Hand-over note, after visiting a maker of coating and etching tools.

They need a magnetically levitated turbomolecular pump for their process chambers. No oil or grease may reach a wafer. We expect 400 a year. It is a premium product: performance and uptime come before price.

The pump hangs upright from the chamber on an ISO-F 250 flange, with twelve M10 bolts on 310 mm. They have no rack, so the electronics must come with the pump.

Their frame fixes these places (seen from above, exhaust to the south, operator to the west):
- Inlet face 411.5 ±0.5 mm above the underside.
- KF40 exhaust: face 181 mm south of the axis, centre 128 mm above the underside.
- Four M12 holes underneath for the lifting cart: 143.5 mm west, 158.5 north and south; 158.5 mm east, 94.1 north and 104.5 south.
- Room: 370 mm east to west and 430 mm north to south, fittings included. Below the pump 150 mm is free, and they want to reach the electronics from there with the pump still on the chamber.

Mass: 70 kg at most.

Performance:
- Nitrogen speed at least 1,900 L/s, compression at least 10^8.
- Foreline pressure up to 1,500 Pa.
- Full speed within 10 minutes.

Supplies:
- 220 V from a 10 A circuit, through an IEC C20 inlet.
- Water, 3 L/min at 10 to 25 °C and up to 4 bar, in 10 mm tube.
- Purge nitrogen, 50 sccm, in 6 mm tube.

Control: start and stop on the pump, remote contacts on a D-sub 37, RS-485 and CAN on D-sub 9.

Conditions: room at 5 to 40 °C, mildly corrosive process gas, inlet flange baked at 100 °C.

Abuse:
- A power cut at full speed must do no damage.
- Chamber lids slam: 1 g sideways must not make the rotor touch.
- If the rotor seizes, nothing may leave the housing and the pump must not come apart.

## Design

**What 1,900 L/s asks of the rotor**

Blades pump well only when they move about as fast as the gas. Nitrogen averages some 470 m/s. The ISO-F 250 bore is 261 mm, so the rotor can be 260 mm across. At 30,000 rpm its tips run at 0.130 × 3,142 = 408 m/s. Most of what follows comes from that speed.

**Where the electronics go**

The power supply, drive board and connectors need a box about 88 mm deep. On the operator's side the width would be 167.5 + 160 + 88 = 415.5 mm, over the 370 allowed. At the back the depth would be 181 + 160 + 88 = 429 mm of 430, with the weight off centre. The cart's holes lie up to 214 mm from the axis, so something that wide is needed underneath anyway. The controller therefore goes below the pump. Its corner posts carry the M12 threads, and its outline follows them.

**Bearings inside the rotor**

The controller leaves 323.5 mm for the pump. Magnets and motor need a column about 172 mm tall, and the rotor with its sleeve takes 210 mm, so they cannot stand one above the other. The rotor is a bell and the column stands inside it.

**Blades above, spiral grooves below**

Six rotor rows alternate with six fixed rows. The top row has 24 blades at 54° at the root, to catch gas. The lowest rows have 36 at 22°, to hold compression. Axial gaps are 1.5 to 2 mm.

Blades alone stop working well below the required foreline pressure, so a smooth sleeve runs inside a stator with six spiral grooves, 6.4 mm deep. An aluminium sleeve would carry ρv² = 2,810 × 331² = 308 MPa along its whole length, while hot. Wound glass fibre carries about 220 MPa, a small part of its strength along the fibre. It stretches more, about 0.6 mm in radius, so it sits inside the rotor's skirt, where speed presses it home. The gap is 1.1 mm at rest and about 0.5 mm at speed.

**One rotor, many split stators**

Separate bladed discs would each need a fit that holds at 30,000 rpm. The rotor is one piece of 7075-T6, with an estimated peak stress of 296 MPa. Creep of rotor and sleeve at running heat is still to be worked out. The fixed rows must therefore be halves, slid in from the sides and clamped between spacer rings. An O-ring on top presses the stack down and takes up its growth.

The rotor's pilot is pressed 0.04 mm tight into the steel shaft. Aluminium grows more than steel, so heat and speed tighten it. Eight M6 titanium screws hold the hub.

**Floating and landing**

Passive magnet rings would save amplifiers, but they cannot add damping or shift the centre. Five axes are controlled: two at each of two heights, and one along the shaft.

The radial gap is 0.4 mm. In short peaks of 1.8 A the upper magnet's 180-turn coils give 1.02 T. Two poles of 10 × 22 mm then pull with 168 N, against an estimated 91 N in a 1 g knock. With the rotor 0.15 mm off centre they pull only about 92 N, which leaves almost nothing to push it back, so the control must stop it sooner; how far a knock shifts it is to be calculated. The axial magnet gives 0.32 T at 1.7 A, about 90 N, and carries the 8.6 kg rotor (84 N) once it floats. From the touchdown bearings, 0.2 mm lower, lifting it takes about 2.3 A; amplifier and coil must be checked for that.

Dry ceramic-ball touchdown bearings catch the shaft after 0.15 mm radially and 0.2 mm axially, before poles or blades meet. The registers between lower sensor and lower bearings have a nominal play of 0.025 + 0.01 + 0.01 = 0.045 mm, and tolerances add to it, so the true centre is measured and stored on each pump.

**Run-up and power cuts**

The motor gives about 0.2 Nm. With an estimated inertia of 0.03 kg m², run-up takes 0.03 × 3,142 / 0.2 = 471 s. Shaft power reaches 0.2 × 3,142 = 628 W, so a 750 W supply leaves 122 W for losses and the magnets. In a power cut the motor generates and keeps the magnets fed. Braking energy goes into a resistor on the cooled plate.

**Heat and gas**

A floating rotor loses heat mostly by radiation. The lower stators, drag stator and column are black nickel, and so is most of the rotor. The base passes the heat through its cover, bedded in paste, to a 12 mm cold plate. A 6 mm water bore gives 1.8 m/s at 3 L/min. 750 W warms the water by 3.6 K.

Purge nitrogen enters below the column and leaves at its top, past the coils. Aluminium in the process gas is nickel plated. The case has a drain hole for condensation.

**If the rotor seizes**

Stopping in 5 ms gives 0.03 × 3,142 / 0.005 = 19 kNm. The twelve M6 screws between casing and base shear at 12 × 20.1 mm² × 480 MPa × 0.1545 m = 18 kNm, which is not enough. Six 8 mm dowels add about 14 kNm. The 304L barrel has a 6.5 mm wall. Below the inlet it narrows to 286 mm, with a wall of only 4.5 mm round the top blades, because M10 washers would not lie flat beside its full 298 mm.

**Making 400 a year**

- Rotor and base: turned, then milled on five axes. Blade gaps must admit a cutter.
- Stator halves: cut from plate and milled from both sides, so blades do not overlap seen along the axis.
- Casing: three turned 304L pieces, welded inside, then bored and faced.
- Magnet and motor cores: bonded 0.2 mm electrical sheet.
- Case: sand-cast A356 with 1° draft; die-casting tools would not pay back.
- Cold plate and panels: cut from sheet.

Touchdown bearings, sensors, the 29-pin feedthrough, power supply, valve, fittings and connectors are bought.

**Order of assembly**

1. Shrink the rings onto the shaft, grind them true, fit the rotor and balance both as one.
2. Heat the column to 140 °C. It grows 0.28 mm and takes cores that are 0.09 mm oversize.
3. Bolt the column to the base, add the drag stator and lower the rotor in.
4. From below, fit the lower bearings, axial magnets and sensors, then the wiring and cover.
5. Stack stators and spacers, and bolt the casing down.
6. Add the cold plate, then the case with its two catch rods.

**Check against the brief**

- Inlet, exhaust and M12 places: met, with twelve 11 mm holes on 310 mm, the KF40 face at 181 and 128 mm, and the threads on the frame's coordinates.
- Height: 411.5 mm as drawn. Five stacked pieces share the ±0.5 mm, so each needs ±0.1 mm, which the model does not specify yet; it is to be tested on the first pump.
- Room: 336 × 390.5 mm of 370 × 430, met.
- Oil and grease: met. The rotor floats, and the touchdown bearings run dry.
- Mass: estimated 60 to 65 kg of 70, too close for an estimate to show; add up the pieces and weigh the first pump.
- Service from below: met. Screws turned from above would need room for a key beside the pump, so the four that hold the case go up through its posts into the cold plate. They are M5: their 8.5 mm heads pass the 10.2 mm core of the M12 threads, once the cart's bolts are out, where M6 heads would have 0.1 mm all round. The case comes down 80 mm of the 150 free. That leaves 80 − 12 = 68 mm between its rim and the cold plate, and the power supply is 41 mm high. The case must be propped while the screws come out, or it drops on hands. Its cables have only 90 mm of slack, so two steel rods, screwed to its floor and sliding through the cold plate, catch it by their heads after 80 mm, before it tears the mains wires. The catch is to be tested with a dropped case.
- Nitrogen speed: estimated 2,140 L/s, to be tested.
- Compression: estimated 2 × 10^9, to be tested.
- Foreline 1,500 Pa: **missed**. The estimate is 150 to 220 Pa. Wider ribs and shallower grooves might reach 600 Pa but would choke the flow. We need a new drag stage, to be worked out within the 411.5 mm and tested at 1,500 Pa; it may cost blade rows and motor power. Or can the customer's backing pump hold 150 Pa, and does ours bear that on test?
- Full speed in 10 minutes: about 8, to be tested.
- Mains: met, with an 8 A fuse and about 4 A drawn of 10, through a C20 inlet. Water, purge and control connections: met, with 10 and 6 mm push-in fittings, two buttons, a D-sub 37 and two D-sub 9.
- Room at 5 to 40 °C: **missed**. The cold plate must stay above the dew point. Their water may come at 10 °C and wet the 220 V supply under the plate, so a thermostatic water valve must keep the plate warm enough; its place, and its setting against the heat of rotor and electronics, are to be worked out, and the whole range is then to be tested.
- Corrosive gas: to be tested.
- Bake: to be tested. The cores stay tight in the column only to about 95 °C, so only the inlet may be heated.
- Power cut and 1 g knock: to be tested; the control software is not written. Touchdown bearings last only a few full-speed landings.
- Seizure: the joint between casing and base holds about 32 kNm against 19, if screws and dowels share the load. The dowels have 0.15 mm of play and the screws 0.3 mm, so it must be worked out whether the dowels yield that far without shearing. The rest of the load path and containment, above all at the thinner neck, are to be calculated and tested.
- Cost: not costed.

One trap for service: the hub screws must stay titanium. Each head is flung outward with an estimated 0.86 kN and friction holds about 1.05 kN, so heavier steel screws would slip.

The model below has neither the water valve nor the new drag stage. I will not release it without the valve, nor before the foreline question is settled.

design.py (build123d, millimetres) builds the pieces and their assembly, and ends with product, the parts list, where each made piece names the folder of its shop programs. Its other words: bodies: what moves as one, the first standing still; joins: how the copies of a body hold; joints: a tree, each at 0 in the pose drawn; order: each copy with the way it comes from, and how far; show: about six seconds of the product at work; in_place: wound, tied or threaded where it sits; yearly: how many are made in a year; spec: the ratings, loads, sizes and flows of such a product; harnesses: wires and cables with their ends, holds and runs, cut to length; tolerances: datums, sizes and fits that matter, by piece. Part 1 of 3:

FILE: design.py
"""Magnetically levitated turbomolecular pump DN250 on its controller. The panels face -x, the exhaust -y."""
from math import cos, dist, radians, sin, tan

from build123d import *


# Names ending in _Z are heights over the floor, those in _R radii.
EDGE = 0.5  # chamfer on turned edges
SLIP = 0.025  # radial play of bonded seats
REGISTER = 0.01  # radial play of the registers between sensors and touchdown bearings
SHRINK = 0.03  # radial interference of the rings on the shaft; seats and bores are ground
CLEAR = {3: 3.4, 4: 4.5, 5: 5.5, 6: 6.6, 10: 10.5}  # clearance holes
PITCH = {3: 0.5, 4: 0.7, 5: 0.8, 6: 1, 8: 1.25, 10: 1.5, 12: 1.75}
TAP_DRILL = {3: 2.5, 4: 3.3, 5: 4.2, 6: 5, 8: 6.8, 10: 8.5, 12: 10.2}
THREAD = {3: 8, 4: 10, 5: 8, 6: 16, 8: 12, 10: 18, 12: 24}  # depth of blind threads
UP, DOWN = (Align.CENTER, Align.CENTER, Align.MIN), (Align.CENTER, Align.CENTER, Align.MAX)


def polar(r, angle):
    return r * cos(radians(angle)), r * sin(radians(angle))


def circle_of(r, count, start=0):
    return [polar(r, start + 360 * k / count) for k in range(count)]


# Casing; the inlet is ISO-F 250
TOP_Z, FLANGE_R, FLANGE_T, INLET_R = 411.5, 167.5, 16, 130.5
INLET_HOLES, INLET_HOLE = circle_of(155, 12, 15), 11
BARREL_R, NECK_Z, BORE_R, WELD_SEAT, WELD_VEE = 149, 372, 142.5, 2, 3
NECK_R, NECK_BORE_R, SHOULDER_Z = 143, 138.5, 370
JOINT_Z, FOOT_T = 155, 16  # the foot seats on the base; its screws are A4-80, at 9 Nm
CASING_SCREWS = circle_of(154.5, 6, 12) + circle_of(154.5, 6, 19)
DOWELS, DOWEL_D, DOWEL_L, DOWEL_SUNK, DOWEL_HOLE = circle_of(151.5, 6, 45), 8, 20, 12, (8.3, 9)  # share the torque of a rotor crash with the screws
FLANGE_Z = TOP_Z - FLANGE_T
BARREL_Z, STACK_TOP_Z = JOINT_Z + FOOT_T - WELD_SEAT, FLANGE_Z + WELD_SEAT

# Rotor, turning anticlockwise seen from the inlet. Rows: underside, height, root radius, blades, angle at root and tip
TIP_R, BLADE_T = 130, (1.8, 1)
ROTOR_ROWS = [(274, 7, 86, 36, 22, 18), (290, 7, 86, 36, 22, 18), (306, 7, 86, 40, 26, 22),
              (322, 9.5, 86, 40, 32, 26), (344, 12, 69, 32, 46, 36), (368.5, 14.5, 59, 24, 54, 36)]
GROOVE_R = [80, 80, 80, 80, 61, 58.5]  # the hub under each row; the top groove ends where the grooving tool does
ROTOR_Z, DISC_Z, DISC_T, DISC_TAPER, DISC_R, SKIRT_R = 248, 258, 7, 3, 109, 108
BELL_R, BELL_Z, CROWN_R, CROWN_BLEND, HUB_Z, RECESS_R, RECESS_Z = 66.5, 305.5, 46, 20, 322, 28, 354
ROTOR_TOP_Z = sum(ROTOR_ROWS[-1][:2])
HUB_SCREWS, HUB_WASHER = circle_of(21, 8, 22.5), (3.25, 5.4, 2.2)
PILOT_R, PILOT_H, PILOT_SEAT, PILOT_FIT, HUB_BORE_R = 14, 6, 8, 0.02, 6  # the rotor's pilot is pressed into the shaft, so speed and heat tighten it
SLEEVE_Z, SLEEVE_R, SLEEVE_T = 173, 106.5, 2  # glass fibre grows more than the rotor, so it sits inside the skirt and speed presses it home

# Stator rows: height, bore radius, blades in the whole row
LOW_ROW, MID_ROW, SECOND_ROW, FIRST_ROW = (6, 81.5, 32), (6, 81.5, 40), (8.5, 62.5, 40), (8.5, 60, 40)
STATOR_Z = [266.5, 282.5, 298.5, 314.5, 333.5, 358]
STATOR_ROWS = [LOW_ROW, LOW_ROW, MID_ROW, MID_ROW, SECOND_ROW, FIRST_ROW]
VANE_LAND, VANE_EDGE, VANE_GAP, INNER_RIM, SPLIT = 2, 0.3, 3, 5.5, 0.1
SHROUD_R, RIM_R, STACK_R, STEP, RIM_PLAY = 131, 138, 142, 2, 0.05
SPACER_Z = [z + row[0] for z, row in zip(STATOR_Z, STATOR_ROWS)]
STACK_RING, STACK_GAP, STACK_REBATE = (266, 4), 0.5, 2.7  # an O-ring presses the stack down with about 4 kN and takes up its growth
SPACER_H = [top - z for z, top in zip(SPACER_Z, STATOR_Z[1:] + [STACK_TOP_Z - STACK_GAP])]
VENT = 2  # empties the gap behind the spacers

# Drag stator: six left-hand grooves
DRAG_Z, DRAG_H, DRAG_GAP = 163, 99, 1.1  # at full speed the sleeve grows 0.6 and leaves a gap of 0.5
DRAG_R, STARTS, LEAD, RIB = SLEEVE_R + DRAG_GAP, 6, 171, 4
DRAG_ROOT_R = 114

# Base
BASE_Z, BASE_R = 93, 160
SPIGOT_Z, SPIGOT_R, SPIGOT_BORE_R = 168, BORE_R - 0.1, 133
GLAND_Z, GLAND_W, GLAND_R, CASING_SEAL = 159, 4, BORE_R - 2.3, (280, 3)
CHANNEL_Z, CHANNEL_R, BOSS_Z, BOSS_R, LIP_R = 147, 118, 158, 65, 21
RELIEF_Z, RELIEF_R, WELL_Z, WELL_R = 104, 125, 109.3, 66
POCKET_Z, POCKET_R, POCKET_W, POCKET_ARC = 138, 101, 46, (75, 135)  # wiring room: start and sweep
SIGNAL_ANGLE, POWER_ANGLE, AXIAL_ANGLE = 112.5, 202.5, 225  # ways down for the leads of the sensors, of motor and radial magnets, and of the axial coils
WIRE_WAYS, WAY_R, WAY_SLANT, WAY_L, WAY_MOUTH = [(SIGNAL_ANGLE, 8), (POWER_ANGLE, 10)], 42, 45, 60, (14, 6)  # slanted holes from under the column to the wiring room
LEAD_HOLE, LEAD_AT, BUSH_L = 4, polar(32, AXIAL_ANGLE), 5
CHASE_R, CHASE_W, CHASE_Z = (32, 59), 12, 151  # the upper yoke's leads slide up this chase with it
CLIP_W, CLIP_T, CLIP_REACH, CLIP_THREAD = 7, 0.75, 13, 5.5
CLIPS = {**{f"Power clip-{k}": (7.5, (POCKET_R, angle), POCKET_Z, angle) for k, angle in ((1, 170), (2, 134))},  # bore, place of the screw, height, way to the loop
         **{f"Signal clip-{k}": (4, (r, angle), POCKET_Z, angle - 180) for k, r, angle in ((1, POCKET_R, 152), (2, POCKET_R + CLIP_REACH, 122))},
         **{f"Lead clip-{k}": (3, (72, angle + 10), RELIEF_Z, angle - 90) for k, angle in ((1, AXIAL_ANGLE), (2, SIGNAL_ANGLE))}}
CLIP_SCREWS = [(*polar(*at), z - BASE_Z) for _, at, z, _ in CLIPS.values()]
SIDE_HOLES = [(a, z) for a in range(9, 360, 60) for z in (108, 149) if (a, z) != (249, 108)]  # M4, turned clear of the casing screws
EARTH_POINT = (211, 118)  # M8 in the wall: angle, height
COVER_Z, COVER_T, COVER_R, COVER_SCREWS = 88, 8, 150, circle_of(141.5, 4, 16) + circle_of(141.5, 4, 74)
DUCT_W, DUCT_H = 63, 3  # crossed ducts under the cover; the four lands between them lie on the cold plate in heat paste
COVER_SEAL, STUB_SEAL, FEED_SEAL, PURGE_SEAL = (257, 3), (45, 2.5), (36, 2.5), (6, 2)  # O-rings: bore, cord
FEED_AT, FEED_D, FEED_ENDS, FEED_SOCKET = (18.5, 97), 32, (14, -22), (26, 10)  # a socket in each end
PLUG_RING_R, PLUG_R, PLUG_THREAD, VACUUM_PLUG, AIR_PLUG = 18, 14, 8, (2, 8), (12, 20)  # ring and back of each plug stand so far off the feedthrough

# Exhaust, KF40, and purge valve
EXHAUST_Z, EXHAUST_END, EXHAUST_FLAT, EXHAUST_D, EXHAUST_FROM = 128, 181, 157.5, 40, 79
KF_R, KF_RIM, KF_RECESS_R, KF_RECESS, KF_TAPER, KF_TUBE_R, KF_BORE_R = 27.5, 3, 20.6, 2.5, 15, 22, 19
STUB_L, STUB_PLATE, STUB_T, STUB_CORNER = EXHAUST_END - EXHAUST_FLAT, 54, 5, 5
STUB_SCREWS = [(x, y) for x in (-22, 22) for y in (-22, 22)]
THROAT, THROAT_AT = (36, 34, 8), (0, -99)  # from the ring channel into the exhaust bore
PURGE_Z, PURGE_ANGLE, PURGE_FLAT, PURGE_HOLE = 101.7, 270 - 20.5, 157, 4
VALVE_T, VALVE_H, VALVE_SCREWS = 15, 17, [(-11, 0), (11, 0)]

# Column and what it holds, from the top down
COLUMN_R, COLUMN_BORE_R, COLUMN_FOOT_R, COLUMN_FOOT_Z, ROOM_Z, BELL_GAP = 65, 49, 78, 180, 162, 2.5
COLUMN_SCREWS = circle_of(71.5, 6, 0)
UPPER_BEARING, UPPER_BEARING_Z = (60, 85, 13), 304
LOWER_BEARING, LOWER_BEARING_Z = (25, 47, 12), 130
CAP_Z, CAP_TOP_Z, CAP_SEAT_R, CAP_LIP_R, CAP_ROOM = 300, HUB_Z - BELL_GAP, 52, 39.5, 0.7  # room for the scatter in height of the laminated cores
CAP_LIP_Z = UPPER_BEARING_Z + UPPER_BEARING[2] + CAP_ROOM
CAP_SCREWS, CAP_SCREW_Z, CAP_COUNTERBORE = circle_of(57, 4, 45), 304.5, 8
RETAINER_H, SENSOR_H, SHORT_RING, LONG_RING, UPPER_H, MOTOR_H, LOWER_H = 8, 8, 6, 18.5, 22, 32, 14
RETAINER_Z = UPPER_BEARING_Z - RETAINER_H
UPPER_Z = RETAINER_Z - SENSOR_H - SHORT_RING - UPPER_H
MOTOR_Z = UPPER_Z - LONG_RING - MOTOR_H
LOWER_Z = MOTOR_Z - LONG_RING - LOWER_H
SENSOR_Z = [RETAINER_Z - SENSOR_H, LOWER_Z - SHORT_RING - SENSOR_H]
CORE_R, RING_R, RING_BORE_R = COLUMN_BORE_R + 0.045, COLUMN_BORE_R - SLIP, 46  # the cores go into the column at 140 C, and stay tight to 95 C
KEY, KEY_L, KEY_PLAY, KEYWAY_R = 3, 10, 0.05, COLUMN_BORE_R + 1.7  # DIN 6885; one keyway lines up the axes of magnets and sensors
POLES, POLE_W, POLE_R, BACK_R, COIL_R, COIL_L, COIL_BUILD = 8, 10, 30.25, 42, 32.5, 8, 5
SLOTS, TOOTH_W, MOTOR_BORE_R, SLOT_R, SLOT_MOUTH, END_TURN = 12, 6, 31, (32, 40), 2.5, 11
LEAD_R, SENSOR_HOLE_R, MOTOR_TURN = 43.5, 40, 180 / POLES
MOTOR_LEADS = circle_of(LEAD_R, 4, 0)  # holes for the leads from above; the motor is turned so that they stand over the magnets' slots
THERMISTOR, THERMISTOR_AT, WINDING_Z = (1.5, 1), polar(37, SIGNAL_ANGLE), MOTOR_Z - END_TURN - 1
POT_AT, POT_D, POT_DEPTH = polar(POCKET_R - CLIP_REACH, SIGNAL_ANGLE), 3.1, 4  # the base's thermistor is potted in a hole, where the epoxy takes the pull of its leads
THERMISTORS = [(THERMISTOR_AT, WINDING_Z), (POT_AT, POCKET_Z + POT_DEPTH)]  # on the winding and in the base

# Shaft, thrust bearing and axial sensor
TOUCH, TOUCH_AXIAL, THRUST_GAP = 0.15, 0.2, 0.5  # play in the touchdown bearings; magnetic gap
JOURNAL_R, SHAFT_R, MAGNET_R, TARGET_H, OVERHANG = UPPER_BEARING[0] / 2 - TOUCH, 23, 25.5, 14, 1
SHAFT_SLEEVE_H = LONG_RING - OVERHANG
HEAD_Z = UPPER_Z + UPPER_H + OVERHANG + TARGET_H
SHAFT_Z, COLLAR_R, SEAT_R, NUT_D, NUT_PITCH, NUT_SLOT = 109, 15, 9, 16, 1.5, (6, 2)
THRUST_Z, THRUST_T, THRUST_R = 118.5, 5, 41
PAIR_TOP_Z = LOWER_BEARING_Z + 2 * LOWER_BEARING[2]
YOKE_GAP = 0.3  # the yokes stand clear of the base, so their screws clamp the lower bearings against its lip
YOKE_R, YOKE_BORE_R, YOKE_NECK_R, YOKE_TOP_Z, YOKE_Z, YOKE_FLANGE_R, YOKE_FLANGE_T = 45, 20, 28, 144, 104, 55, 5
LOWER_POLE_Z, UPPER_POLE_Z = THRUST_Z - THRUST_GAP, THRUST_Z + THRUST_T + THRUST_GAP
COIL_SLOT_R, COIL_SLOT = (27, 36), 9
YOKE_SCREWS, CARRIER_SCREWS = circle_of(50, 4, 0), circle_of(23.5, 3, 60)
CARRIER_R, CARRIER_T, CARRIER_BOSS, PROBE_D, PROBE_L, PROBES = 30, 4, 3, 8, 8, [(0, 0), (12, 0)]

# Controller case; the four M12 holes take feet
CASE_H, CORNER_R, CASE_WALL, CASE_FLOOR, CASE_RIM, POST_R, DRAFT = 88, 10, 8, 7, 4, 13, 1
CORNERS = [(-143.5, -158.5), (83, -158.5), (158.5, -104.5), (158.5, 94.1), (70, 158.5), (-143.5, 158.5)]
POSTS = [CORNERS[k] for k in (0, 2, 3, 5)]
POST_BORE = (10, 43)  # width and height; the corner screws go up through the M12 threads to its end
CATCHES, CATCH_D, CATCH_HEAD, CATCH_DROP = [(-120, -153.5), (68, 153.5)], 7, (12, 5), 80  # rods that catch the case before its cables are taut
FRONT_X, SIDE_Y = CORNERS[0][0] - CORNER_R, CORNERS[0][1] - CORNER_R
PLATE_T, PLATE_PLAY, PLATE_OPENING, PLATE_THREAD = 12, 0.3, 50, 7
MOUNTS = [polar(141.5, side * angle) for angle in (55, 116, 144) for side in (-1, 1)]  # M10, for the torque of a rotor crash
DRAIN = 3  # lets condensed water out of the floor
PLATE_Z = CASE_H - PLATE_T
WATER_X, WATER_Z, WATER_END, PIPE_D, PIPE_WALL, PIPE_SLOT, NOTCH = (-29, 66), 82, -222, 8, 1, 8.2, 10
NOTCH_Z = WATER_Z - PIPE_D / 2 - PLATE_PLAY
BEND_R, BEND_AT = (WATER_X[1] - WATER_X[0]) / 2, (sum(WATER_X) / 2, FEED_AT[1])
G14, G18, G14_DRILL = (13.16, 1.337), (9.73, 0.907), 11.8  # pipe threads G1/4 and G1/8
WATER_FITTING, PURGE_FITTING = (10, G14[0], 7, 17, 21, 3), (6, G18[0], 6, 13, 16.5, 2.5)  # tube, thread, its length, hexagon, body, collar
UNION_L, UNION_AF, UNION_SOCKET, UNION_THREAD = 23, 18, 6, 9.5
UNION_Y = WATER_END + sum(WATER_FITTING[4:])
PIPE_LEG = BEND_AT[1] - (UNION_Y + UNION_L - UNION_SOCKET)

# Under the cold plate
SUPPLY, SUPPLY_AT = (100, 237, 41), (-54, 0)
SUPPLY_HOLES = [(x, y) for x in (-42, 42) for y in (-113.5, 113.5)]
TERMINALS, TERMINAL_PITCH, TERMINAL_Y, TERMINAL_Z, TERMINAL_STEP = 9, 9.5, 101, 16, 17  # M4, in a step of the supply: earth, N, L, three minus, three plus
BOARD, BOARD_AT, BOARD_GAP = (130, 170, 1.6), (70, -20), 5  # the terminals' pins stand 3.4 out of the board
BOARD_HOLES = [(x, y) for x in (-60, 12, 60) for y in (-80, 80)] + [(-60, 0), (-12, -10), (60, 0)]
GAP_PAD, GAP_PADS = (56, 20, 6), [((-17, -51), 0), ((-32, 26), 90)]  # place on the board and turn: behind the motor bridge and the magnet drivers
RESISTOR_AT, RESISTOR_HOLES, RESISTOR_TERMINALS, RESISTOR_H = (112, 82), [(-15.05, 0), (15.05, 0)], (15, 12.7), 12
FUSE_X, FUSE_Z, FUSE_L, FUSE_TABS, FUSE_SEAT = -85, 30, 32, 7, (18, 4)  # the fuse holder is sunk into the side wall
BOARD_Z = PLATE_Z - BOARD_GAP
PLUGS = {"supply": (-46, -78), "motor": (-17, -78), "brake": (26, -78), "magnets": (-55, 26), "sensors": (58, -24), "panel": (-24, 78)}  # on the board

# What holds the controller's wiring, under the cold plate and on bosses of the case's floor
TAG_T, TAG_L, TAG_R = 0.8, 15, 2
PLATE_EARTHS, FLOOR_EARTHS = [((-124, 140), 0), ((-120, 97), -90)], [((-68, 76), 180), ((-74, 96), 90)]  # place and turn; each earth wire has a screw of its own
TIE_W, TIE_FOOT, TIE_H, TIE_REACH, STANDOFF_L, STANDOFF_THREAD = 8, 2, 6.5, 9, 35, 6
LOOM_X, LANE_Y = -119, 148  # the loom behind the panels; the lanes along the side walls
PLATE_TIES = {"supply": ((0.5, 70), 0, STANDOFF_L), "magnets": ((0.5, 5), 0, STANDOFF_L), "sensors 1": ((80, 90), -90, STANDOFF_L), "sensors 2": ((145, 55), 90, STANDOFF_L),  # place, turn, standoff
              "mains": ((-67, LANE_Y), 0, 0), "valve 1": ((-92, TIE_REACH - LANE_Y), 90, 0), "valve 2": ((-10, TIE_REACH - LANE_Y), 90, 0),
              "valve 3": ((96, -128), 55, 0), "valve 4": ((153, -70), 180, 0)}
FLOOR_TIES = {"loom 1": ((LOOM_X, 48), 90, STANDOFF_L), "loom 2": ((LOOM_X, -33), -90, STANDOFF_L), "loom 3": ((LOOM_X, -103), 90, STANDOFF_L),
              "inlet": ((-103, 99), 0, 0), "switch": ((-20, 123), 90, 0)}
RIBBON_X, RIBBON_Y, RIBBON_SLOT, RIBBON_PITCH, PEG_HOLE = -25, -70, (39, 1), 50, (4, 5)
RIBBON_SCREW, RIBBON_PEG = [(RIBBON_X, RIBBON_Y + side * RIBBON_PITCH / 2) for side in (1, -1)]
FLOOR_M3, FLOOR_M4 = [at for at, *_ in FLOOR_TIES.values()] + [RIBBON_SCREW], [at for at, _ in FLOOR_EARTHS]
FLOOR_BOSSES, FLOOR_BOSS_R, FLOOR_BOSS_Z, FLOOR_BOSS_DRAFT = [*FLOOR_M3, *FLOOR_M4, RIBBON_PEG], 7, 13, 5
VALVE_LEAD, GROMMET, GROMMET_WEB, GROMMET_ROOM = (-72, -VALVE_H / 2, VALVE_T / 2), (3.5, 7, 10, 14), 1.5, 18  # under the valve's plug: cable, bore, hole, flange

# Front panels; places are (to the right, up) as seen from the front
MAINS_PANEL, SIGNAL_PANEL = (-83, 136), (75, 152)  # middle and width
PANEL_Z, PANEL_H, PANEL_T, PANEL_CORNER, PANEL_PLAY, PANEL_THREAD, LEDGE = 41.5, 65, 3, 6, 0.2, 10, (8.5, 3.5)
FILM_Z, FILM_H, FILM_T, FILM_LAP, FILM_CORNER = 44, 75, 0.25, 3, 10
SWITCH_AT, SWITCH_CUT, MAINS_AT, MAINS_CUT, MAINS_PITCH = (-129.5, 30.5), (22.2, 30.2), (-80, 30.5), (32.5, 25), 42  # inlet: IEC 60320 C20
SWITCH_TABS, SWITCH_DEPTH, INLET_DEPTH = (11, 10), 26, 28  # pitches and ends of the 6.3 tabs
NETWORK_AT, NETWORK_CUT, LATCH_WALL, LATCH_RECESS = (23, 32.5), (14.8, 19.4), 1.6, (20, 26, 4)  # RJ45 keystone
DSUB9_AT, DSUB37_AT, DSUB9, DSUB37 = [(-52, 63.5), (82.5, 28)], (49.5, 63.5), 25, 63.5  # IEC 60807-3 screw pitches
SOCKET_AT, SERVICE_AT, SOCKET_D = [(-34, 46), (-34, 23.5)], (50, 27.5), 12
BUTTON_AT, BUTTON_D, BUTTON_TRAVEL = [(112, 25.5), (129, 25.5)], 10, 1
SMALL_LAMPS, LAMPS = [(-83 + 5 * k, 63.5) for k in range(3)], [(94.5 + 10 * k, 65.5) for k in range(4)]
DSUBS = [(at, DSUB9) for at in DSUB9_AT] + [(DSUB37_AT, DSUB37)]
JACK_SCREWS = [(u + side * pitch / 2, z) for (u, z), pitch in DSUBS for side in (-1, 1)]
MAINS_SCREWS = [(MAINS_AT[0] + side * MAINS_PITCH / 2, MAINS_AT[1]) for side in (-1, 1)]
PANEL_SCREWS = [(u + side * (w / 2 - 5.5), PANEL_Z + up) for u, w in (MAINS_PANEL, SIGNAL_PANEL) for side in (-1, 1) for up in (-25, 25)]
PANEL_SLOTS = [(SWITCH_AT, SWITCH_CUT), (MAINS_AT, MAINS_CUT), (NETWORK_AT, NETWORK_CUT)] + [(at, (pitch - 5, 11.4)) for at, pitch in DSUBS]
PANEL_HOLES = [(at, d) for places, d in ((SOCKET_AT + [SERVICE_AT], SOCKET_D + 0.2), (BUTTON_AT, BUTTON_D + 0.2), (SMALL_LAMPS, 3.1), (LAMPS, 5.1)) for at in places]


# ---- Half sections of the turned pieces: (radius, height), anticlockwise; a third number is that corner's chamfer
def lowered(z, *points):
    return [(p[0], p[1] - z, *p[2:]) for p in points]


def ring(bore, outside, height):
    return [(bore, 0), (outside, 0), (outside, height), (bore, height)]


def spacer_section(row):
    """The skirt goes round the stator's rim and centres on the step of the ring below."""
    height, skirt = SPACER_H[row], STATOR_ROWS[row][0] + STEP
    return [(SHROUD_R, 0), (RIM_R + RIM_PLAY, 0), (RIM_R + RIM_PLAY, -skirt), (STACK_R, -skirt), (STACK_R, height - STEP - EDGE),
            (RIM_R, height - STEP - EDGE), (RIM_R, height), (SHROUD_R, height)]


def top_spacer_section():
    """It steps in under the casing's neck, and has a rebate for the O-ring."""
    height, rebate = SPACER_H[-1], STACK_RING[0] / 2
    return spacer_section(-1)[:4] + [(STACK_R, 0), (RIM_R, SHOULDER_Z - STACK_GAP - SPACER_Z[-1]), (RIM_R, height - STACK_REBATE), (rebate, height - STACK_REBATE), (rebate, height), (SHROUD_R, height)]


def rotor_section(blank=False):
    """The hub; as a blank, with a full disc for each row and no pilot yet."""
    rows, floor, pilot_z = [], DISC_Z + DISC_T, HUB_Z - PILOT_H
    crown = [(PILOT_R + PILOT_FIT, pilot_z), (PILOT_R + PILOT_FIT, HUB_Z), (CROWN_R, HUB_Z)]
    if blank:
        crown = [(CROWN_R + PILOT_H * (BELL_R - CROWN_R) / (HUB_Z - BELL_Z), pilot_z)]
    for (z, height, root, *_), groove in zip(ROTOR_ROWS, GROOVE_R):
        r = TIP_R if blank else root
        rows += [(groove, floor), (groove, z), (r, z, 0), (r, z + height, 0)]
        floor = z + height
    return lowered(ROTOR_Z, (SLEEVE_R + 2 * SLIP, ROTOR_Z, 0.3), (SKIRT_R, ROTOR_Z), (DISC_R, DISC_Z), (DISC_R, DISC_Z + DISC_T - DISC_TAPER),
                   *rows, (RECESS_R, ROTOR_TOP_Z), (RECESS_R, RECESS_Z), (HUB_BORE_R, RECESS_Z, 0), (HUB_BORE_R, pilot_z, 0),
                   *crown, (BELL_R, BELL_Z), (BELL_R, DISC_Z), (SLEEVE_R + 2 * SLIP, DISC_Z, EDGE))


KF_BACK = STUB_L - KF_RIM - (KF_R - KF_TUBE_R) * tan(radians(KF_TAPER))
SECTION = {
    "inlet_flange": [(INLET_R, WELD_SEAT), (NECK_R + SLIP, WELD_SEAT), (NECK_R + SLIP, 0), (FLANGE_R, 0, 1), (FLANGE_R, FLANGE_T, 1), (INLET_R, FLANGE_T)],
    "barrel": lowered(BARREL_Z, (BORE_R, BARREL_Z, 1.5 * WELD_VEE), (BARREL_R, BARREL_Z), (BARREL_R, NECK_Z), (NECK_R, NECK_Z + 2), (NECK_R, STACK_TOP_Z),
                      (NECK_BORE_R, STACK_TOP_Z, WELD_VEE), (NECK_BORE_R, SHOULDER_Z, 0), (BORE_R, SHOULDER_Z)),
    "foot_flange": [(BORE_R + 1, 0), (BASE_R, 0), (BASE_R, FOOT_T), (BARREL_R + SLIP, FOOT_T, 0.3), (BARREL_R + SLIP, FOOT_T - WELD_SEAT),
                    (BORE_R, FOOT_T - WELD_SEAT, WELD_VEE / 2), (BORE_R, 2.5)],
    "drag_sleeve": ring(SLEEVE_R - SLEEVE_T, SLEEVE_R, DISC_Z - SLEEVE_Z),
    "drag_stator": lowered(DRAG_Z, (DRAG_R, DRAG_Z, 0), (SPIGOT_BORE_R - 2 * SLIP, DRAG_Z), (SPIGOT_BORE_R - 2 * SLIP, SPIGOT_Z), (STACK_R, SPIGOT_Z),
                           (STACK_R, STATOR_Z[0] - STEP - EDGE), (RIM_R, STATOR_Z[0] - STEP - EDGE), (RIM_R, STATOR_Z[0]), (SHROUD_R, STATOR_Z[0]),
                           (SHROUD_R - 8, DRAG_Z + DRAG_H), (DISC_R + DRAG_GAP, DRAG_Z + DRAG_H, 0), (SKIRT_R + DRAG_GAP, ROTOR_Z - 2), (DRAG_R, ROTOR_Z - 4)),
    "base": lowered(BASE_Z, (COVER_R + EDGE, BASE_Z), (BASE_R, BASE_Z), (BASE_R, JOINT_Z), (SPIGOT_R, JOINT_Z), (SPIGOT_R, GLAND_Z, 0), (GLAND_R, GLAND_Z),
                    (GLAND_R, GLAND_Z + GLAND_W), (SPIGOT_R, GLAND_Z + GLAND_W, 0), (SPIGOT_R, SPIGOT_Z), (SPIGOT_BORE_R, SPIGOT_Z), (SPIGOT_BORE_R, BOSS_Z),
                    (LIP_R, BOSS_Z), (LIP_R, PAIR_TOP_Z), (YOKE_NECK_R + EDGE, PAIR_TOP_Z), (YOKE_NECK_R + EDGE, YOKE_TOP_Z + YOKE_GAP), (YOKE_R, YOKE_TOP_Z + YOKE_GAP),
                    (YOKE_R, WELL_Z), (WELL_R, WELL_Z), (WELL_R, RELIEF_Z), (RELIEF_R, RELIEF_Z), (RELIEF_R, COVER_Z + COVER_T), (COVER_R + EDGE, COVER_Z + COVER_T)),
    "column": lowered(CHANNEL_Z, (BOSS_R + REGISTER, CHANNEL_Z), (COLUMN_FOOT_R, CHANNEL_Z), (COLUMN_FOOT_R, COLUMN_FOOT_Z), (COLUMN_R, COLUMN_FOOT_Z), (COLUMN_R, CAP_Z),
                      (CAP_SEAT_R - REGISTER, CAP_Z), (CAP_SEAT_R - REGISTER, CAP_Z + 3), (COLUMN_BORE_R, CAP_Z + 3), (COLUMN_BORE_R, LOWER_Z), (RING_BORE_R, LOWER_Z),
                      (RING_BORE_R, LOWER_Z - SHORT_RING), (COLUMN_BORE_R, LOWER_Z - SHORT_RING), (COLUMN_BORE_R, ROOM_Z), (BOSS_R + REGISTER, ROOM_Z)),
    "bearing_cap": lowered(CAP_Z, (CAP_SEAT_R, CAP_Z), (COLUMN_R, CAP_Z), (COLUMN_R, BELL_Z - 2), (CROWN_R - 1, CAP_TOP_Z), (CAP_LIP_R, CAP_TOP_Z), (CAP_LIP_R, CAP_LIP_Z),
                           (UPPER_BEARING[1] / 2, CAP_LIP_Z), (UPPER_BEARING[1] / 2, UPPER_BEARING_Z + CAP_ROOM), (CAP_SEAT_R, UPPER_BEARING_Z + CAP_ROOM)),
    "shaft": lowered(SHAFT_Z, (0, SHAFT_Z), (NUT_D / 2, SHAFT_Z, 1), (NUT_D / 2, THRUST_Z + 3), (SEAT_R - 0.01, THRUST_Z + 3, 0.3), (SEAT_R - 0.01, LOWER_BEARING_Z - TOUCH_AXIAL),
                     (LOWER_BEARING[0] / 2 - TOUCH, LOWER_BEARING_Z - TOUCH_AXIAL), (LOWER_BEARING[0] / 2 - TOUCH, PAIR_TOP_Z + TOUCH_AXIAL),
                     (COLLAR_R, PAIR_TOP_Z + TOUCH_AXIAL), (COLLAR_R, ROOM_Z - 1), (SHAFT_R, ROOM_Z - 1, 1), (SHAFT_R, HEAD_Z), (JOURNAL_R, HEAD_Z), (JOURNAL_R, HUB_Z),
                     (PILOT_R, HUB_Z), (PILOT_R, HUB_Z - PILOT_SEAT), (0, HUB_Z - PILOT_SEAT)),
    "target_ring": ring(SHAFT_R - SHRINK, JOURNAL_R, TARGET_H),
    "shaft_sleeve": ring(SHAFT_R - SHRINK, JOURNAL_R, SHAFT_SLEEVE_H),
    "magnet_jacket": ring(MAGNET_R - SHRINK, JOURNAL_R, MOTOR_H),
    "thrust_disc": lowered(THRUST_Z, (SEAT_R, THRUST_Z), (THRUST_R, THRUST_Z), (THRUST_R, THRUST_Z + THRUST_T), (COLLAR_R, THRUST_Z + THRUST_T),
                           (COLLAR_R, LOWER_BEARING_Z - TOUCH_AXIAL), (SEAT_R, LOWER_BEARING_Z - TOUCH_AXIAL)),
    "target_nut": ring(NUT_D / 2, COLLAR_R, THRUST_Z - SHAFT_Z),
    "upper_yoke": lowered(UPPER_POLE_Z, (YOKE_BORE_R, UPPER_POLE_Z), (YOKE_R - REGISTER, UPPER_POLE_Z), (YOKE_R - REGISTER, YOKE_TOP_Z), (YOKE_NECK_R, YOKE_TOP_Z),
                          (YOKE_NECK_R, PAIR_TOP_Z - EDGE), (LOWER_BEARING[1] / 2, PAIR_TOP_Z - EDGE), (LOWER_BEARING[1] / 2, LOWER_BEARING_Z), (YOKE_BORE_R, LOWER_BEARING_Z)),
    "lower_yoke": [(YOKE_BORE_R, 0), (YOKE_FLANGE_R, 0), (YOKE_FLANGE_R, YOKE_FLANGE_T), (YOKE_R - 2 * SLIP, YOKE_FLANGE_T), (YOKE_R - 2 * SLIP, LOWER_POLE_Z - YOKE_Z),
                   (YOKE_BORE_R, LOWER_POLE_Z - YOKE_Z)],
    "yoke_spacer": ring(THRUST_R + 1, YOKE_R - 2 * SLIP, UPPER_POLE_Z - LOWER_POLE_Z),
    "sensor_carrier": [(0, 0), (CARRIER_R, 0), (CARRIER_R, CARRIER_T), (YOKE_BORE_R - SLIP, CARRIER_T), (YOKE_BORE_R - SLIP, CARRIER_T + CARRIER_BOSS), (0, CARRIER_T + CARRIER_BOSS)],
    "bearing_retainer": ring(CAP_LIP_R, RING_R, RETAINER_H),
    "short_ring": ring(RING_BORE_R, RING_R, SHORT_RING),
    "long_ring": ring(RING_BORE_R, RING_R, LONG_RING),
    "exhaust_stub": [(KF_BORE_R, 0), (STUB_PLATE * 0.7, 0, 0), (STUB_PLATE * 0.7, STUB_T, 0), (KF_TUBE_R, STUB_T), (KF_TUBE_R, KF_BACK), (KF_R, STUB_L - KF_RIM),
                     (KF_R, STUB_L, 0.2), (KF_RECESS_R, STUB_L, 0.2), (KF_RECESS_R, STUB_L - KF_RECESS), (KF_BORE_R, STUB_L - KF_RECESS)],
    "low_spacer": spacer_section(0), "vented_spacer": spacer_section(3), "high_spacer": spacer_section(4), "top_spacer": top_spacer_section(),
}


# ---- Features that many pieces share
def chamfered(section):
    """The section's points, with its square outer corners broken."""
    points = []
    for a, b, c in zip(section[-1:] + section[:-1], section, section[1:] + section[:1]):
        back, on = [[(p[k] - b[k]) / dist(p[:2], b[:2]) for k in (0, 1)] for p in (a, c)]
        square = b[0] > 0 and on[0] * back[1] - on[1] * back[0] > 0.999
        size = b[2] if len(b) > 2 else EDGE * square
        points += [(b[0] + size * way[0], b[1] + size * way[1]) for way in (back, on)] if size else [b[:2]]
    return points


def turned(section):
    with BuildPart() as piece:
        with BuildSketch(Plane.XZ):
            Polygon(*chamfered(section), align=None)
        revolve(axis=Axis.Z)
    return piece.part


def at_height(places, z):
    return Locations(*[(x, y, z) for x, y in places])


def from_below(places, z):
    return Locations(*[Location((x, y, z), (180, 0, 0)) for x, y in places])


def tapped(d, depth=None):
    """A blind thread at each current place, drilled three pitches deeper."""
    depth = depth or THREAD[d]
    Cylinder(d / 2, depth, align=DOWN, mode=Mode.SUBTRACT)
    Cylinder(TAP_DRILL[d] / 2, depth + 3 * PITCH[d], align=DOWN, mode=Mode.SUBTRACT)


def countersunk(d):
    CounterSinkHole(CLEAR[d] / 2, 1.12 * d, counter_sink_angle=90)


def gland(seal):
    """Inner radius, outer radius and depth of a face groove that squeezes its O-ring by 24%."""
    bore, cord = seal
    return bore / 2 - 0.2 * cord, bore / 2 + 1.2 * cord, 0.76 * cord


def annulus(bore, outside, height):
    with BuildPart() as piece:
        with BuildSketch():
            Circle(outside)
            Circle(bore, mode=Mode.SUBTRACT)
        extrude(amount=height)
    return piece.part


def radial(r, angle, z):
    """A place on a round wall: z points outward, y up."""
    return Plane((*polar(r, angle), z), (*polar(1, angle + 90), 0), (*polar(1, angle), 0)).location


def on_panel(at, out=FILM_T):
    return Plane((FRONT_X - out, -at[0], at[1]), (0, -1, 0), (-1, 0, 0)).location


def hung(at, z=PLATE_Z):
    return Location((*at, z), (180, 0, 0))


def hung_holes(at, holes):
    return [(at[0] + x, at[1] - y) for x, y in holes]


def wire_way(angle):
    """The mouth of a slanted hole in the base: z points out of it."""
    return radial(WAY_R, angle, BOSS_Z) * Rot(-90 - WAY_SLANT, 0, 0)


STUB, VALVE = radial(EXHAUST_FLAT, 270, EXHAUST_Z), radial(PURGE_FLAT, PURGE_ANGLE, PURGE_Z)
GROMMET_AT = tuple((VALVE * Pos(VALVE_LEAD)).position)[:2]
PLATE_M3 = hung_holes(BOARD_AT, BOARD_HOLES) + hung_holes(SUPPLY_AT, SUPPLY_HOLES) + [at for at, *_ in PLATE_TIES.values()]
PLATE_M4 = hung_holes(RESISTOR_AT, RESISTOR_HOLES) + [at for at, _ in PLATE_EARTHS]


# ---- Casing
def make_inlet_flange():
    with BuildPart() as flange:
        add(turned(SECTION["inlet_flange"]))
        with Locations(*INLET_HOLES):
            Hole(INLET_HOLE / 2)
    return flange.part


def make_barrel():
    return turned(SECTION["barrel"])


def make_foot_flange():
    with BuildPart() as flange:
        add(turned(SECTION["foot_flange"]))
        with Locations(*CASING_SCREWS):
            Hole(CLEAR[6] / 2)
        with from_below(DOWELS, 0):
            Hole(DOWEL_HOLE[0] / 2, DOWEL_HOLE[1])
    return flange.part


# ---- Pumping stages
def blade_section(height, angle, thick):
    """A leaning strip, with both edges blunted."""
    lean, half = height / 2 / tan(radians(angle)), thick / 2 / sin(radians(angle))
    tip = lean + half - VANE_EDGE / tan(radians(angle))
    return [(-tip, 0), (half - lean, 0), (tip, height - VANE_EDGE), (tip, height), (lean - half, height), (-tip, VANE_EDGE)]


def rotor_blade(height, root, angles):
    """Twisted and tapered; its upper edge leads."""
    with BuildPart() as blade:
        for r, angle, thick in zip((root - 2, TIP_R + 1), angles, BLADE_T):
            with BuildSketch(Plane.YZ.offset(r)):
                Polygon(*blade_section(height, angle, thick), align=None)
        loft(ruled=True)
        Cylinder(TIP_R, 4 * height, mode=Mode.INTERSECT)
    return blade.part


def make_rotor():
    with BuildPart() as rotor:
        add(turned(rotor_section()))
        fillet([edge for edge in rotor.edges().filter_by(GeomType.CIRCLE) if abs(edge.radius - CROWN_R) < EDGE], CROWN_BLEND)
        with Locations(*HUB_SCREWS):
            Hole(CLEAR[6] / 2)
        for z, height, root, count, *angles in ROTOR_ROWS:
            blade = rotor_blade(height, root, angles)
            with Locations((0, 0, z - ROTOR_Z)), PolarLocations(0, count):
                add(blade)
    return rotor.part


def make_drag_sleeve():
    return turned(SECTION["drag_sleeve"])


def vane_width(r, count):
    """Half the width of a stator blade, seen along the axis."""
    half_pitch = radians(180 / count)
    return r * tan(half_pitch) - VANE_GAP / 2 / cos(half_pitch)


def stator_half(height, bore, count):
    """Twisted blades between two rims, leaning against the rotor's; it fits either way up."""
    with BuildPart() as vane:
        for r in (bore + INNER_RIM - 1, SHROUD_R + 1):
            w = vane_width(r, count)
            with BuildSketch(Plane.YZ.offset(r)):
                Polygon((w - VANE_LAND, 0), (w, 0), (w, VANE_EDGE), (VANE_LAND - w, height), (-w, height), (-w, height - VANE_EDGE), align=None)
        loft(ruled=True)
    with BuildPart() as half:
        add(annulus(bore, bore + INNER_RIM, height))
        add(turned([(SHROUD_R, 0, 0), (RIM_R, 0), (RIM_R, height), (SHROUD_R, height, 0)]))
        split(bisect_by=Plane.ZX.offset(SPLIT))
        with PolarLocations(0, count // 2, 180 / count, 180):
            add(vane.part)
    return half.part


def make_low_stator():
    return stator_half(*LOW_ROW)


def make_middle_stator():
    return stator_half(*MID_ROW)


def make_second_stator():
    return stator_half(*SECOND_ROW)


def make_first_stator():
    return stator_half(*FIRST_ROW)


def make_low_spacer():
    return turned(SECTION["low_spacer"])


def make_vented_spacer():
    with BuildPart() as spacer:
        add(turned(SECTION["vented_spacer"]))
        with Locations(radial(STACK_R, 90, SPACER_H[3] / 2)):
            Hole(VENT / 2, STACK_R - SHROUD_R + 1)
    return spacer.part


def make_high_spacer():
    return turned(SECTION["high_spacer"])


def make_top_spacer():
    return turned(SECTION["top_spacer"])


def make_drag_stator():
    with BuildPart() as rib:
        with BuildLine():
            Helix(LEAD, DRAG_H + 4 * RIB, DRAG_R, center=(0, 0, -2 * RIB), lefthand=True)
        with BuildSketch(Plane.XZ), Locations((DRAG_R + 4, -2 * RIB)):
            Rectangle(14, RIB)
        sweep(is_frenet=True)
    with BuildPart() as grooves:
        add(annulus(DRAG_R - 1, DRAG_ROOT_R, DRAG_H))
        with PolarLocations(0, STARTS):
            add(rib.part, mode=Mode.SUBTRACT)
    with BuildPart() as stator:
        add(turned(SECTION["drag_stator"]))
        add(grooves.part, mode=Mode.SUBTRACT)
    return stator.part


# ---- Base, cover and exhaust
def wiring_room():
    with BuildSketch() as room:
        with BuildLine(mode=Mode.PRIVATE):
            arc = CenterArc((0, 0), POCKET_R, *POCKET_ARC)
        SlotArc(arc, POCKET_W)
    return room.sketch


def lead_chase():
    with BuildSketch() as chase:
        SlotCenterPoint(polar(sum(CHASE_R) / 2, AXIAL_ANGLE), polar(CHASE_R[1], AXIAL_ANGLE), CHASE_W)
    return chase.sketch


def make_base():
    under = COVER_Z + COVER_T - BASE_Z
    channel = turned([(BOSS_R, 0, 0), (CHANNEL_R, 0, 0), (CHANNEL_R, BOSS_Z - CHANNEL_Z, 0), (BOSS_R, BOSS_Z - CHANNEL_Z, 0)])
    with BuildPart() as base:
        add(turned(SECTION["base"]))
        add(Pos(0, 0, CHANNEL_Z - BASE_Z) * channel, mode=Mode.SUBTRACT)
        add(Pos(0, 0, under) * annulus(*gland(COVER_SEAL)), mode=Mode.SUBTRACT)
        extrude(wiring_room(), POCKET_Z - BASE_Z, mode=Mode.SUBTRACT)
        with Locations(radial(EXHAUST_FLAT, 270, EXHAUST_Z - BASE_Z)):
            Box(80, 80, 10, align=UP, mode=Mode.SUBTRACT)
            Hole(EXHAUST_D / 2, EXHAUST_FLAT - EXHAUST_FROM)
            add(annulus(*gland(STUB_SEAL)), rotation=(180, 0, 0), mode=Mode.SUBTRACT)
            with Locations(*STUB_SCREWS):
                tapped(4)
        with BuildSketch(Plane.XY.offset(EXHAUST_Z - BASE_Z)), Locations(THROAT_AT):
            RectangleRounded(*THROAT)
        extrude(amount=EXHAUST_D, mode=Mode.SUBTRACT)
        with Locations(radial(PURGE_FLAT, PURGE_ANGLE, PURGE_Z - BASE_Z)):
            Box(80, VALVE_H + 2, 10, align=UP, mode=Mode.SUBTRACT)
            Hole(PURGE_HOLE / 2, PURGE_FLAT - RELIEF_R + 1)
            with Locations(*VALVE_SCREWS):
                tapped(3)
        with Locations(*[radial(BASE_R, angle, z - BASE_Z) for angle, z in SIDE_HOLES]):
            tapped(4)
        with Locations(radial(BASE_R, EARTH_POINT[0], EARTH_POINT[1] - BASE_Z)):
            tapped(8)
        with at_height(CASING_SCREWS, JOINT_Z - BASE_Z):
            tapped(6)
        with at_height(DOWELS, JOINT_Z - BASE_Z):
            Hole(DOWEL_D / 2, DOWEL_SUNK)
        with at_height(COLUMN_SCREWS, CHANNEL_Z - BASE_Z):
            tapped(6)
        with from_below(MOUNTS, under):
            tapped(10)
        with from_below(COVER_SCREWS, under):
            tapped(4)
        with from_below(YOKE_SCREWS, WELL_Z - BASE_Z):
            tapped(4)
        for angle, d in WIRE_WAYS:
            with Locations(Pos(0, 0, -BASE_Z) * wire_way(angle) * Pos(0, 0, WAY_MOUTH[0])):
                CounterBoreHole(d / 2, WAY_MOUTH[0] / 2, sum(WAY_MOUTH), WAY_MOUTH[0] + WAY_L)
        extrude(lead_chase(), CHASE_Z - BASE_Z, mode=Mode.SUBTRACT)
        with Locations(*[Location(at, (180, 0, 0)) for at in CLIP_SCREWS]):
            tapped(3, CLIP_THREAD)
        with from_below([POT_AT], POCKET_Z - BASE_Z):
            Cylinder(POT_D / 2, POT_DEPTH, align=DOWN, mode=Mode.SUBTRACT)
    return base.part


def make_bottom_cover():
    with BuildPart() as cover:
        Cylinder(COVER_R, COVER_T, align=UP)
        with BuildSketch():
            Rectangle(2 * BASE_R, DUCT_W)
            Rectangle(DUCT_W, 2 * BASE_R)
            SlotCenterPoint((FEED_AT[0] / 2, FEED_AT[1]), FEED_AT, DUCT_W)  # room for the feedthrough's nut
        extrude(amount=DUCT_H, mode=Mode.SUBTRACT)
        with Locations(FEED_AT):
            Hole(FEED_D / 2 + 0.2)
        with Locations(*MOUNTS):
            Hole(CLEAR[10] / 2)
        with from_below(COVER_SCREWS, 0):
            countersunk(4)
    return cover.part


def make_exhaust_stub():
    with BuildPart() as stub:
        add(turned(SECTION["exhaust_stub"]))
        with BuildSketch():
            Circle(STUB_PLATE)
            RectangleRounded(STUB_PLATE, STUB_PLATE, STUB_CORNER, mode=Mode.SUBTRACT)
            with Locations(*STUB_SCREWS):
                Circle(CLEAR[4] / 2)
        extrude(amount=STUB_T, mode=Mode.SUBTRACT)
    return stub.part


# ---- Shaft
def make_shaft():
    with BuildPart() as shaft:
        add(turned(SECTION["shaft"]))
        with at_height(HUB_SCREWS, HUB_Z - SHAFT_Z):
            tapped(6)
    return shaft.part


def make_target_ring():
    return turned(SECTION["target_ring"])


def make_upper_journal_pack():
    return annulus(SHAFT_R - SHRINK, JOURNAL_R, UPPER_H + 2 * OVERHANG)


def make_lower_journal_pack():
    return annulus(SHAFT_R - SHRINK, JOURNAL_R, LOWER_H + 2 * OVERHANG)


def make_shaft_sleeve():
    return turned(SECTION["shaft_sleeve"])

def make_magnet_jacket():
    return turned(SECTION["magnet_jacket"])


def make_thrust_disc():
    return turned(SECTION["thrust_disc"])


def make_target_nut():
    with BuildPart() as nut:
        add(turned(SECTION["target_nut"]))
        Box(NUT_SLOT[0], 4 * COLLAR_R, NUT_SLOT[1], align=UP, mode=Mode.SUBTRACT)  # takes the key, and pulses the speed sensor
    return nut.part


# ---- Column, magnets and motor
def make_column():
    with BuildPart() as column:
        add(turned(SECTION["column"]))
        Box(KEYWAY_R, KEY + KEY_PLAY, CAP_TOP_Z - CHANNEL_Z, align=(Align.MIN, Align.CENTER, Align.MIN), mode=Mode.SUBTRACT)
        with Locations(*COLUMN_SCREWS):
            Hole(CLEAR[6] / 2)
        with at_height(CAP_SCREWS, CAP_Z - CHANNEL_Z):
            tapped(4)
    return column.part


def make_bearing_cap():
    with BuildPart() as cap:
        add(turned(SECTION["bearing_cap"]))
        with at_height(CAP_SCREWS, CAP_TOP_Z - CAP_Z):
            CounterBoreHole(CLEAR[4] / 2, CAP_COUNTERBORE / 2, CAP_TOP_Z - CAP_SCREW_Z)
    return cap.part


def make_bearing_retainer():
    return turned(SECTION["bearing_retainer"])


def make_short_ring():
    return turned(SECTION["short_ring"])


def make_long_ring():
    return turned(SECTION["long_ring"])


def radial_core(height, stock=0):
    """Eight poles; two neighbours make one magnet."""
    with BuildPart() as core:
        with BuildSketch():
            Circle(CORE_R + stock)
            Circle(BACK_R, mode=Mode.SUBTRACT)
            with PolarLocations((POLE_R + BACK_R) / 2, POLES):
                Rectangle(BACK_R - POLE_R + 4, POLE_W)
            Circle(POLE_R - stock, mode=Mode.SUBTRACT)
            with Locations((COLUMN_BORE_R, 0)):
                Rectangle(KEY, KEY + KEY_PLAY, mode=Mode.SUBTRACT)
        extrude(amount=height)
    return core.part


def pole_coil(height):
    with BuildPart() as coil:
        with BuildSketch():
            RectangleRounded(POLE_W + 2 * COIL_BUILD, height + 2 * COIL_BUILD, COIL_BUILD)
            Rectangle(POLE_W, height, mode=Mode.SUBTRACT)
        extrude(amount=COIL_L)
    return coil.part


def make_upper_radial_core():
    return radial_core(UPPER_H)


def make_lower_radial_core():
    return radial_core(LOWER_H)


def make_upper_radial_coil():
    return pole_coil(UPPER_H)


def make_lower_radial_coil():
    return pole_coil(LOWER_H)


def motor_slots():
    with BuildSketch() as slots:
        Circle(SLOT_R[1])
        Circle(SLOT_R[0], mode=Mode.SUBTRACT)
        with PolarLocations(sum(SLOT_R) / 2, SLOTS):
            Rectangle(SLOT_R[1] - SLOT_R[0] + 4, TOOTH_W, mode=Mode.SUBTRACT)
    return slots.sketch


def make_motor_core(stock=0):
    with BuildPart() as core:
        with BuildSketch():
            Circle(CORE_R + stock)
            Circle(MOTOR_BORE_R, mode=Mode.SUBTRACT)
            add(motor_slots(), mode=Mode.SUBTRACT)
            with PolarLocations(SLOT_R[0], SLOTS, 180 / SLOTS):
                Rectangle(4, SLOT_MOUTH, mode=Mode.SUBTRACT)
            with Locations(*MOTOR_LEADS):
                Circle(LEAD_HOLE / 2, mode=Mode.SUBTRACT)
        extrude(amount=MOTOR_H)
    return core.part


def make_motor_winding():
    end_turns = annulus(*SLOT_R, END_TURN)
    with BuildPart() as winding:
        with BuildSketch(Plane.XY.offset(-1)):
            add(motor_slots())
        extrude(amount=MOTOR_H + 2)
        with Locations((0, 0, -1 - END_TURN), (0, 0, MOTOR_H + 1)):
            add(end_turns)
    return winding.part


def make_upper_yoke():
    with BuildPart() as yoke:
        add(turned(SECTION["upper_yoke"]))
        add(annulus(*COIL_SLOT_R, COIL_SLOT), mode=Mode.SUBTRACT)
        with Locations(LEAD_AT):
            Hole(LEAD_HOLE / 2)
    return yoke.part


def make_lower_yoke():
    with BuildPart() as yoke:
        add(turned(SECTION["lower_yoke"]))
        add(Pos(0, 0, LOWER_POLE_Z - YOKE_Z - COIL_SLOT) * annulus(*COIL_SLOT_R, COIL_SLOT), mode=Mode.SUBTRACT)
        with Locations(LEAD_AT):
            Hole(LEAD_HOLE / 2)
        with Locations(*YOKE_SCREWS):
            Hole(CLEAR[4] / 2)
        with from_below(CARRIER_SCREWS, 0):
            tapped(3)
    return yoke.part


def make_axial_coil():
    return annulus(COIL_SLOT_R[0] + 0.1, COIL_SLOT_R[1] - 0.1, COIL_SLOT - EDGE)


def make_yoke_spacer():
    return turned(SECTION["yoke_spacer"])


def make_sensor_carrier():
    with BuildPart() as carrier:
        add(turned(SECTION["sensor_carrier"]))
        with Locations(*PROBES):
            Hole(PROBE_D / 2 + 0.05)
        with from_below(CARRIER_SCREWS, 0):
            countersunk(3)
    return carrier.part


# ---- Controller
def case_outline(inset=0):
    with BuildSketch() as outline:
        Polygon(*CORNERS, align=None)
        offset(amount=CORNER_R - inset)
    return outline.sketch


def case_room(top=CASE_H, stock=0):
    """The cast hollow, with draft, a post in four corners, and bosses for the wiring."""
    slope = tan(radians(FLOOR_BOSS_DRAFT))
    with BuildPart() as room:
        with BuildSketch(Plane.XY.offset(CASE_FLOOR)) as floor:
            add(case_outline(CASE_WALL))
            with Locations(*POSTS):
                Circle(POST_R, mode=Mode.SUBTRACT)
            fillet([v for v in floor.vertices() if min(dist((v.X, v.Y), post) for post in POSTS) < 2 * POST_R], 6)
        extrude(amount=top - CASE_FLOOR, taper=-DRAFT)
        fillet(room.faces().sort_by(Axis.Z)[0].edges(), 3)
        with Locations(*FLOOR_BOSSES):
            Cone(FLOOR_BOSS_R + slope * FLOOR_BOSS_Z, FLOOR_BOSS_R - slope * stock, FLOOR_BOSS_Z + stock, align=UP, mode=Mode.SUBTRACT)
        fillet(room.edges(Select.LAST).filter_by(GeomType.CIRCLE).group_by(Axis.Z)[0], 3)
    return room.part


def make_case():
    front = Plane(on_panel((0, PANEL_Z), 0))
    with BuildPart() as case:
        extrude(case_outline(), CASE_H)
        add(case_room(), mode=Mode.SUBTRACT)
        with BuildSketch(Plane.XY.offset(PLATE_Z)):  # seat of the cold plate
            add(case_outline(CASE_RIM))
        extrude(amount=PLATE_T, mode=Mode.SUBTRACT)
        Hole(DRAIN / 2)
        with Locations(FUSE * lifted(FUSE_SEAT[1])):
            CounterBoreHole(SOCKET_D / 2 + 0.1, FUSE_SEAT[0] / 2, FUSE_SEAT[1], 2 * CASE_WALL)
        with at_height([(x, SIDE_Y) for x in WATER_X], NOTCH_Z):
            Box(NOTCH, 3 * CASE_RIM, PLATE_T, align=UP, mode=Mode.SUBTRACT)
        for middle, width in (MAINS_PANEL, SIGNAL_PANEL):
            with BuildSketch(front), Locations((middle, 0)):
                RectangleRounded(width + 2 * PANEL_PLAY, PANEL_H + 2 * PANEL_PLAY, PANEL_CORNER)
            extrude(amount=-PANEL_T, mode=Mode.SUBTRACT)
            with BuildSketch(front), Locations((middle, 0)):
                RectangleRounded(width - 2 * LEDGE[0], PANEL_H - 2 * LEDGE[1], PANEL_CORNER)
            extrude(amount=-2 * CASE_WALL, mode=Mode.SUBTRACT)
        with Locations(*[on_panel(at, -PANEL_T) for at in PANEL_SCREWS]):
            tapped(3, PANEL_THREAD)
        with from_below(POSTS, 0):
            CounterBoreHole(CLEAR[5] / 2, POST_BORE[0] / 2, POST_BORE[1])
            tapped(12)
        with from_below(CATCHES, 0):
            countersunk(4)
        with at_height(FLOOR_M4, FLOOR_BOSS_Z):
            tapped(4, PLATE_THREAD)
        with at_height(FLOOR_M3, FLOOR_BOSS_Z):
            tapped(3)
        with at_height([RIBBON_PEG], FLOOR_BOSS_Z):
            Hole(PEG_HOLE[0] / 2, PEG_HOLE[1])
    return case.part


def make_catch_rod():
    """It stands on the case's floor and slides through the cold plate."""
    length, head = CASE_H + CATCH_DROP - CASE_FLOOR, CATCH_HEAD[0] / 2
    with BuildPart() as rod:
        add(turned([(0, 0), (CATCH_D / 2, 0), (CATCH_D / 2, length), (head, length), (head, length + CATCH_HEAD[1]), (0, length + CATCH_HEAD[1])]))
        with from_below([(0, 0)], 0):
            tapped(4)
    return rod.part
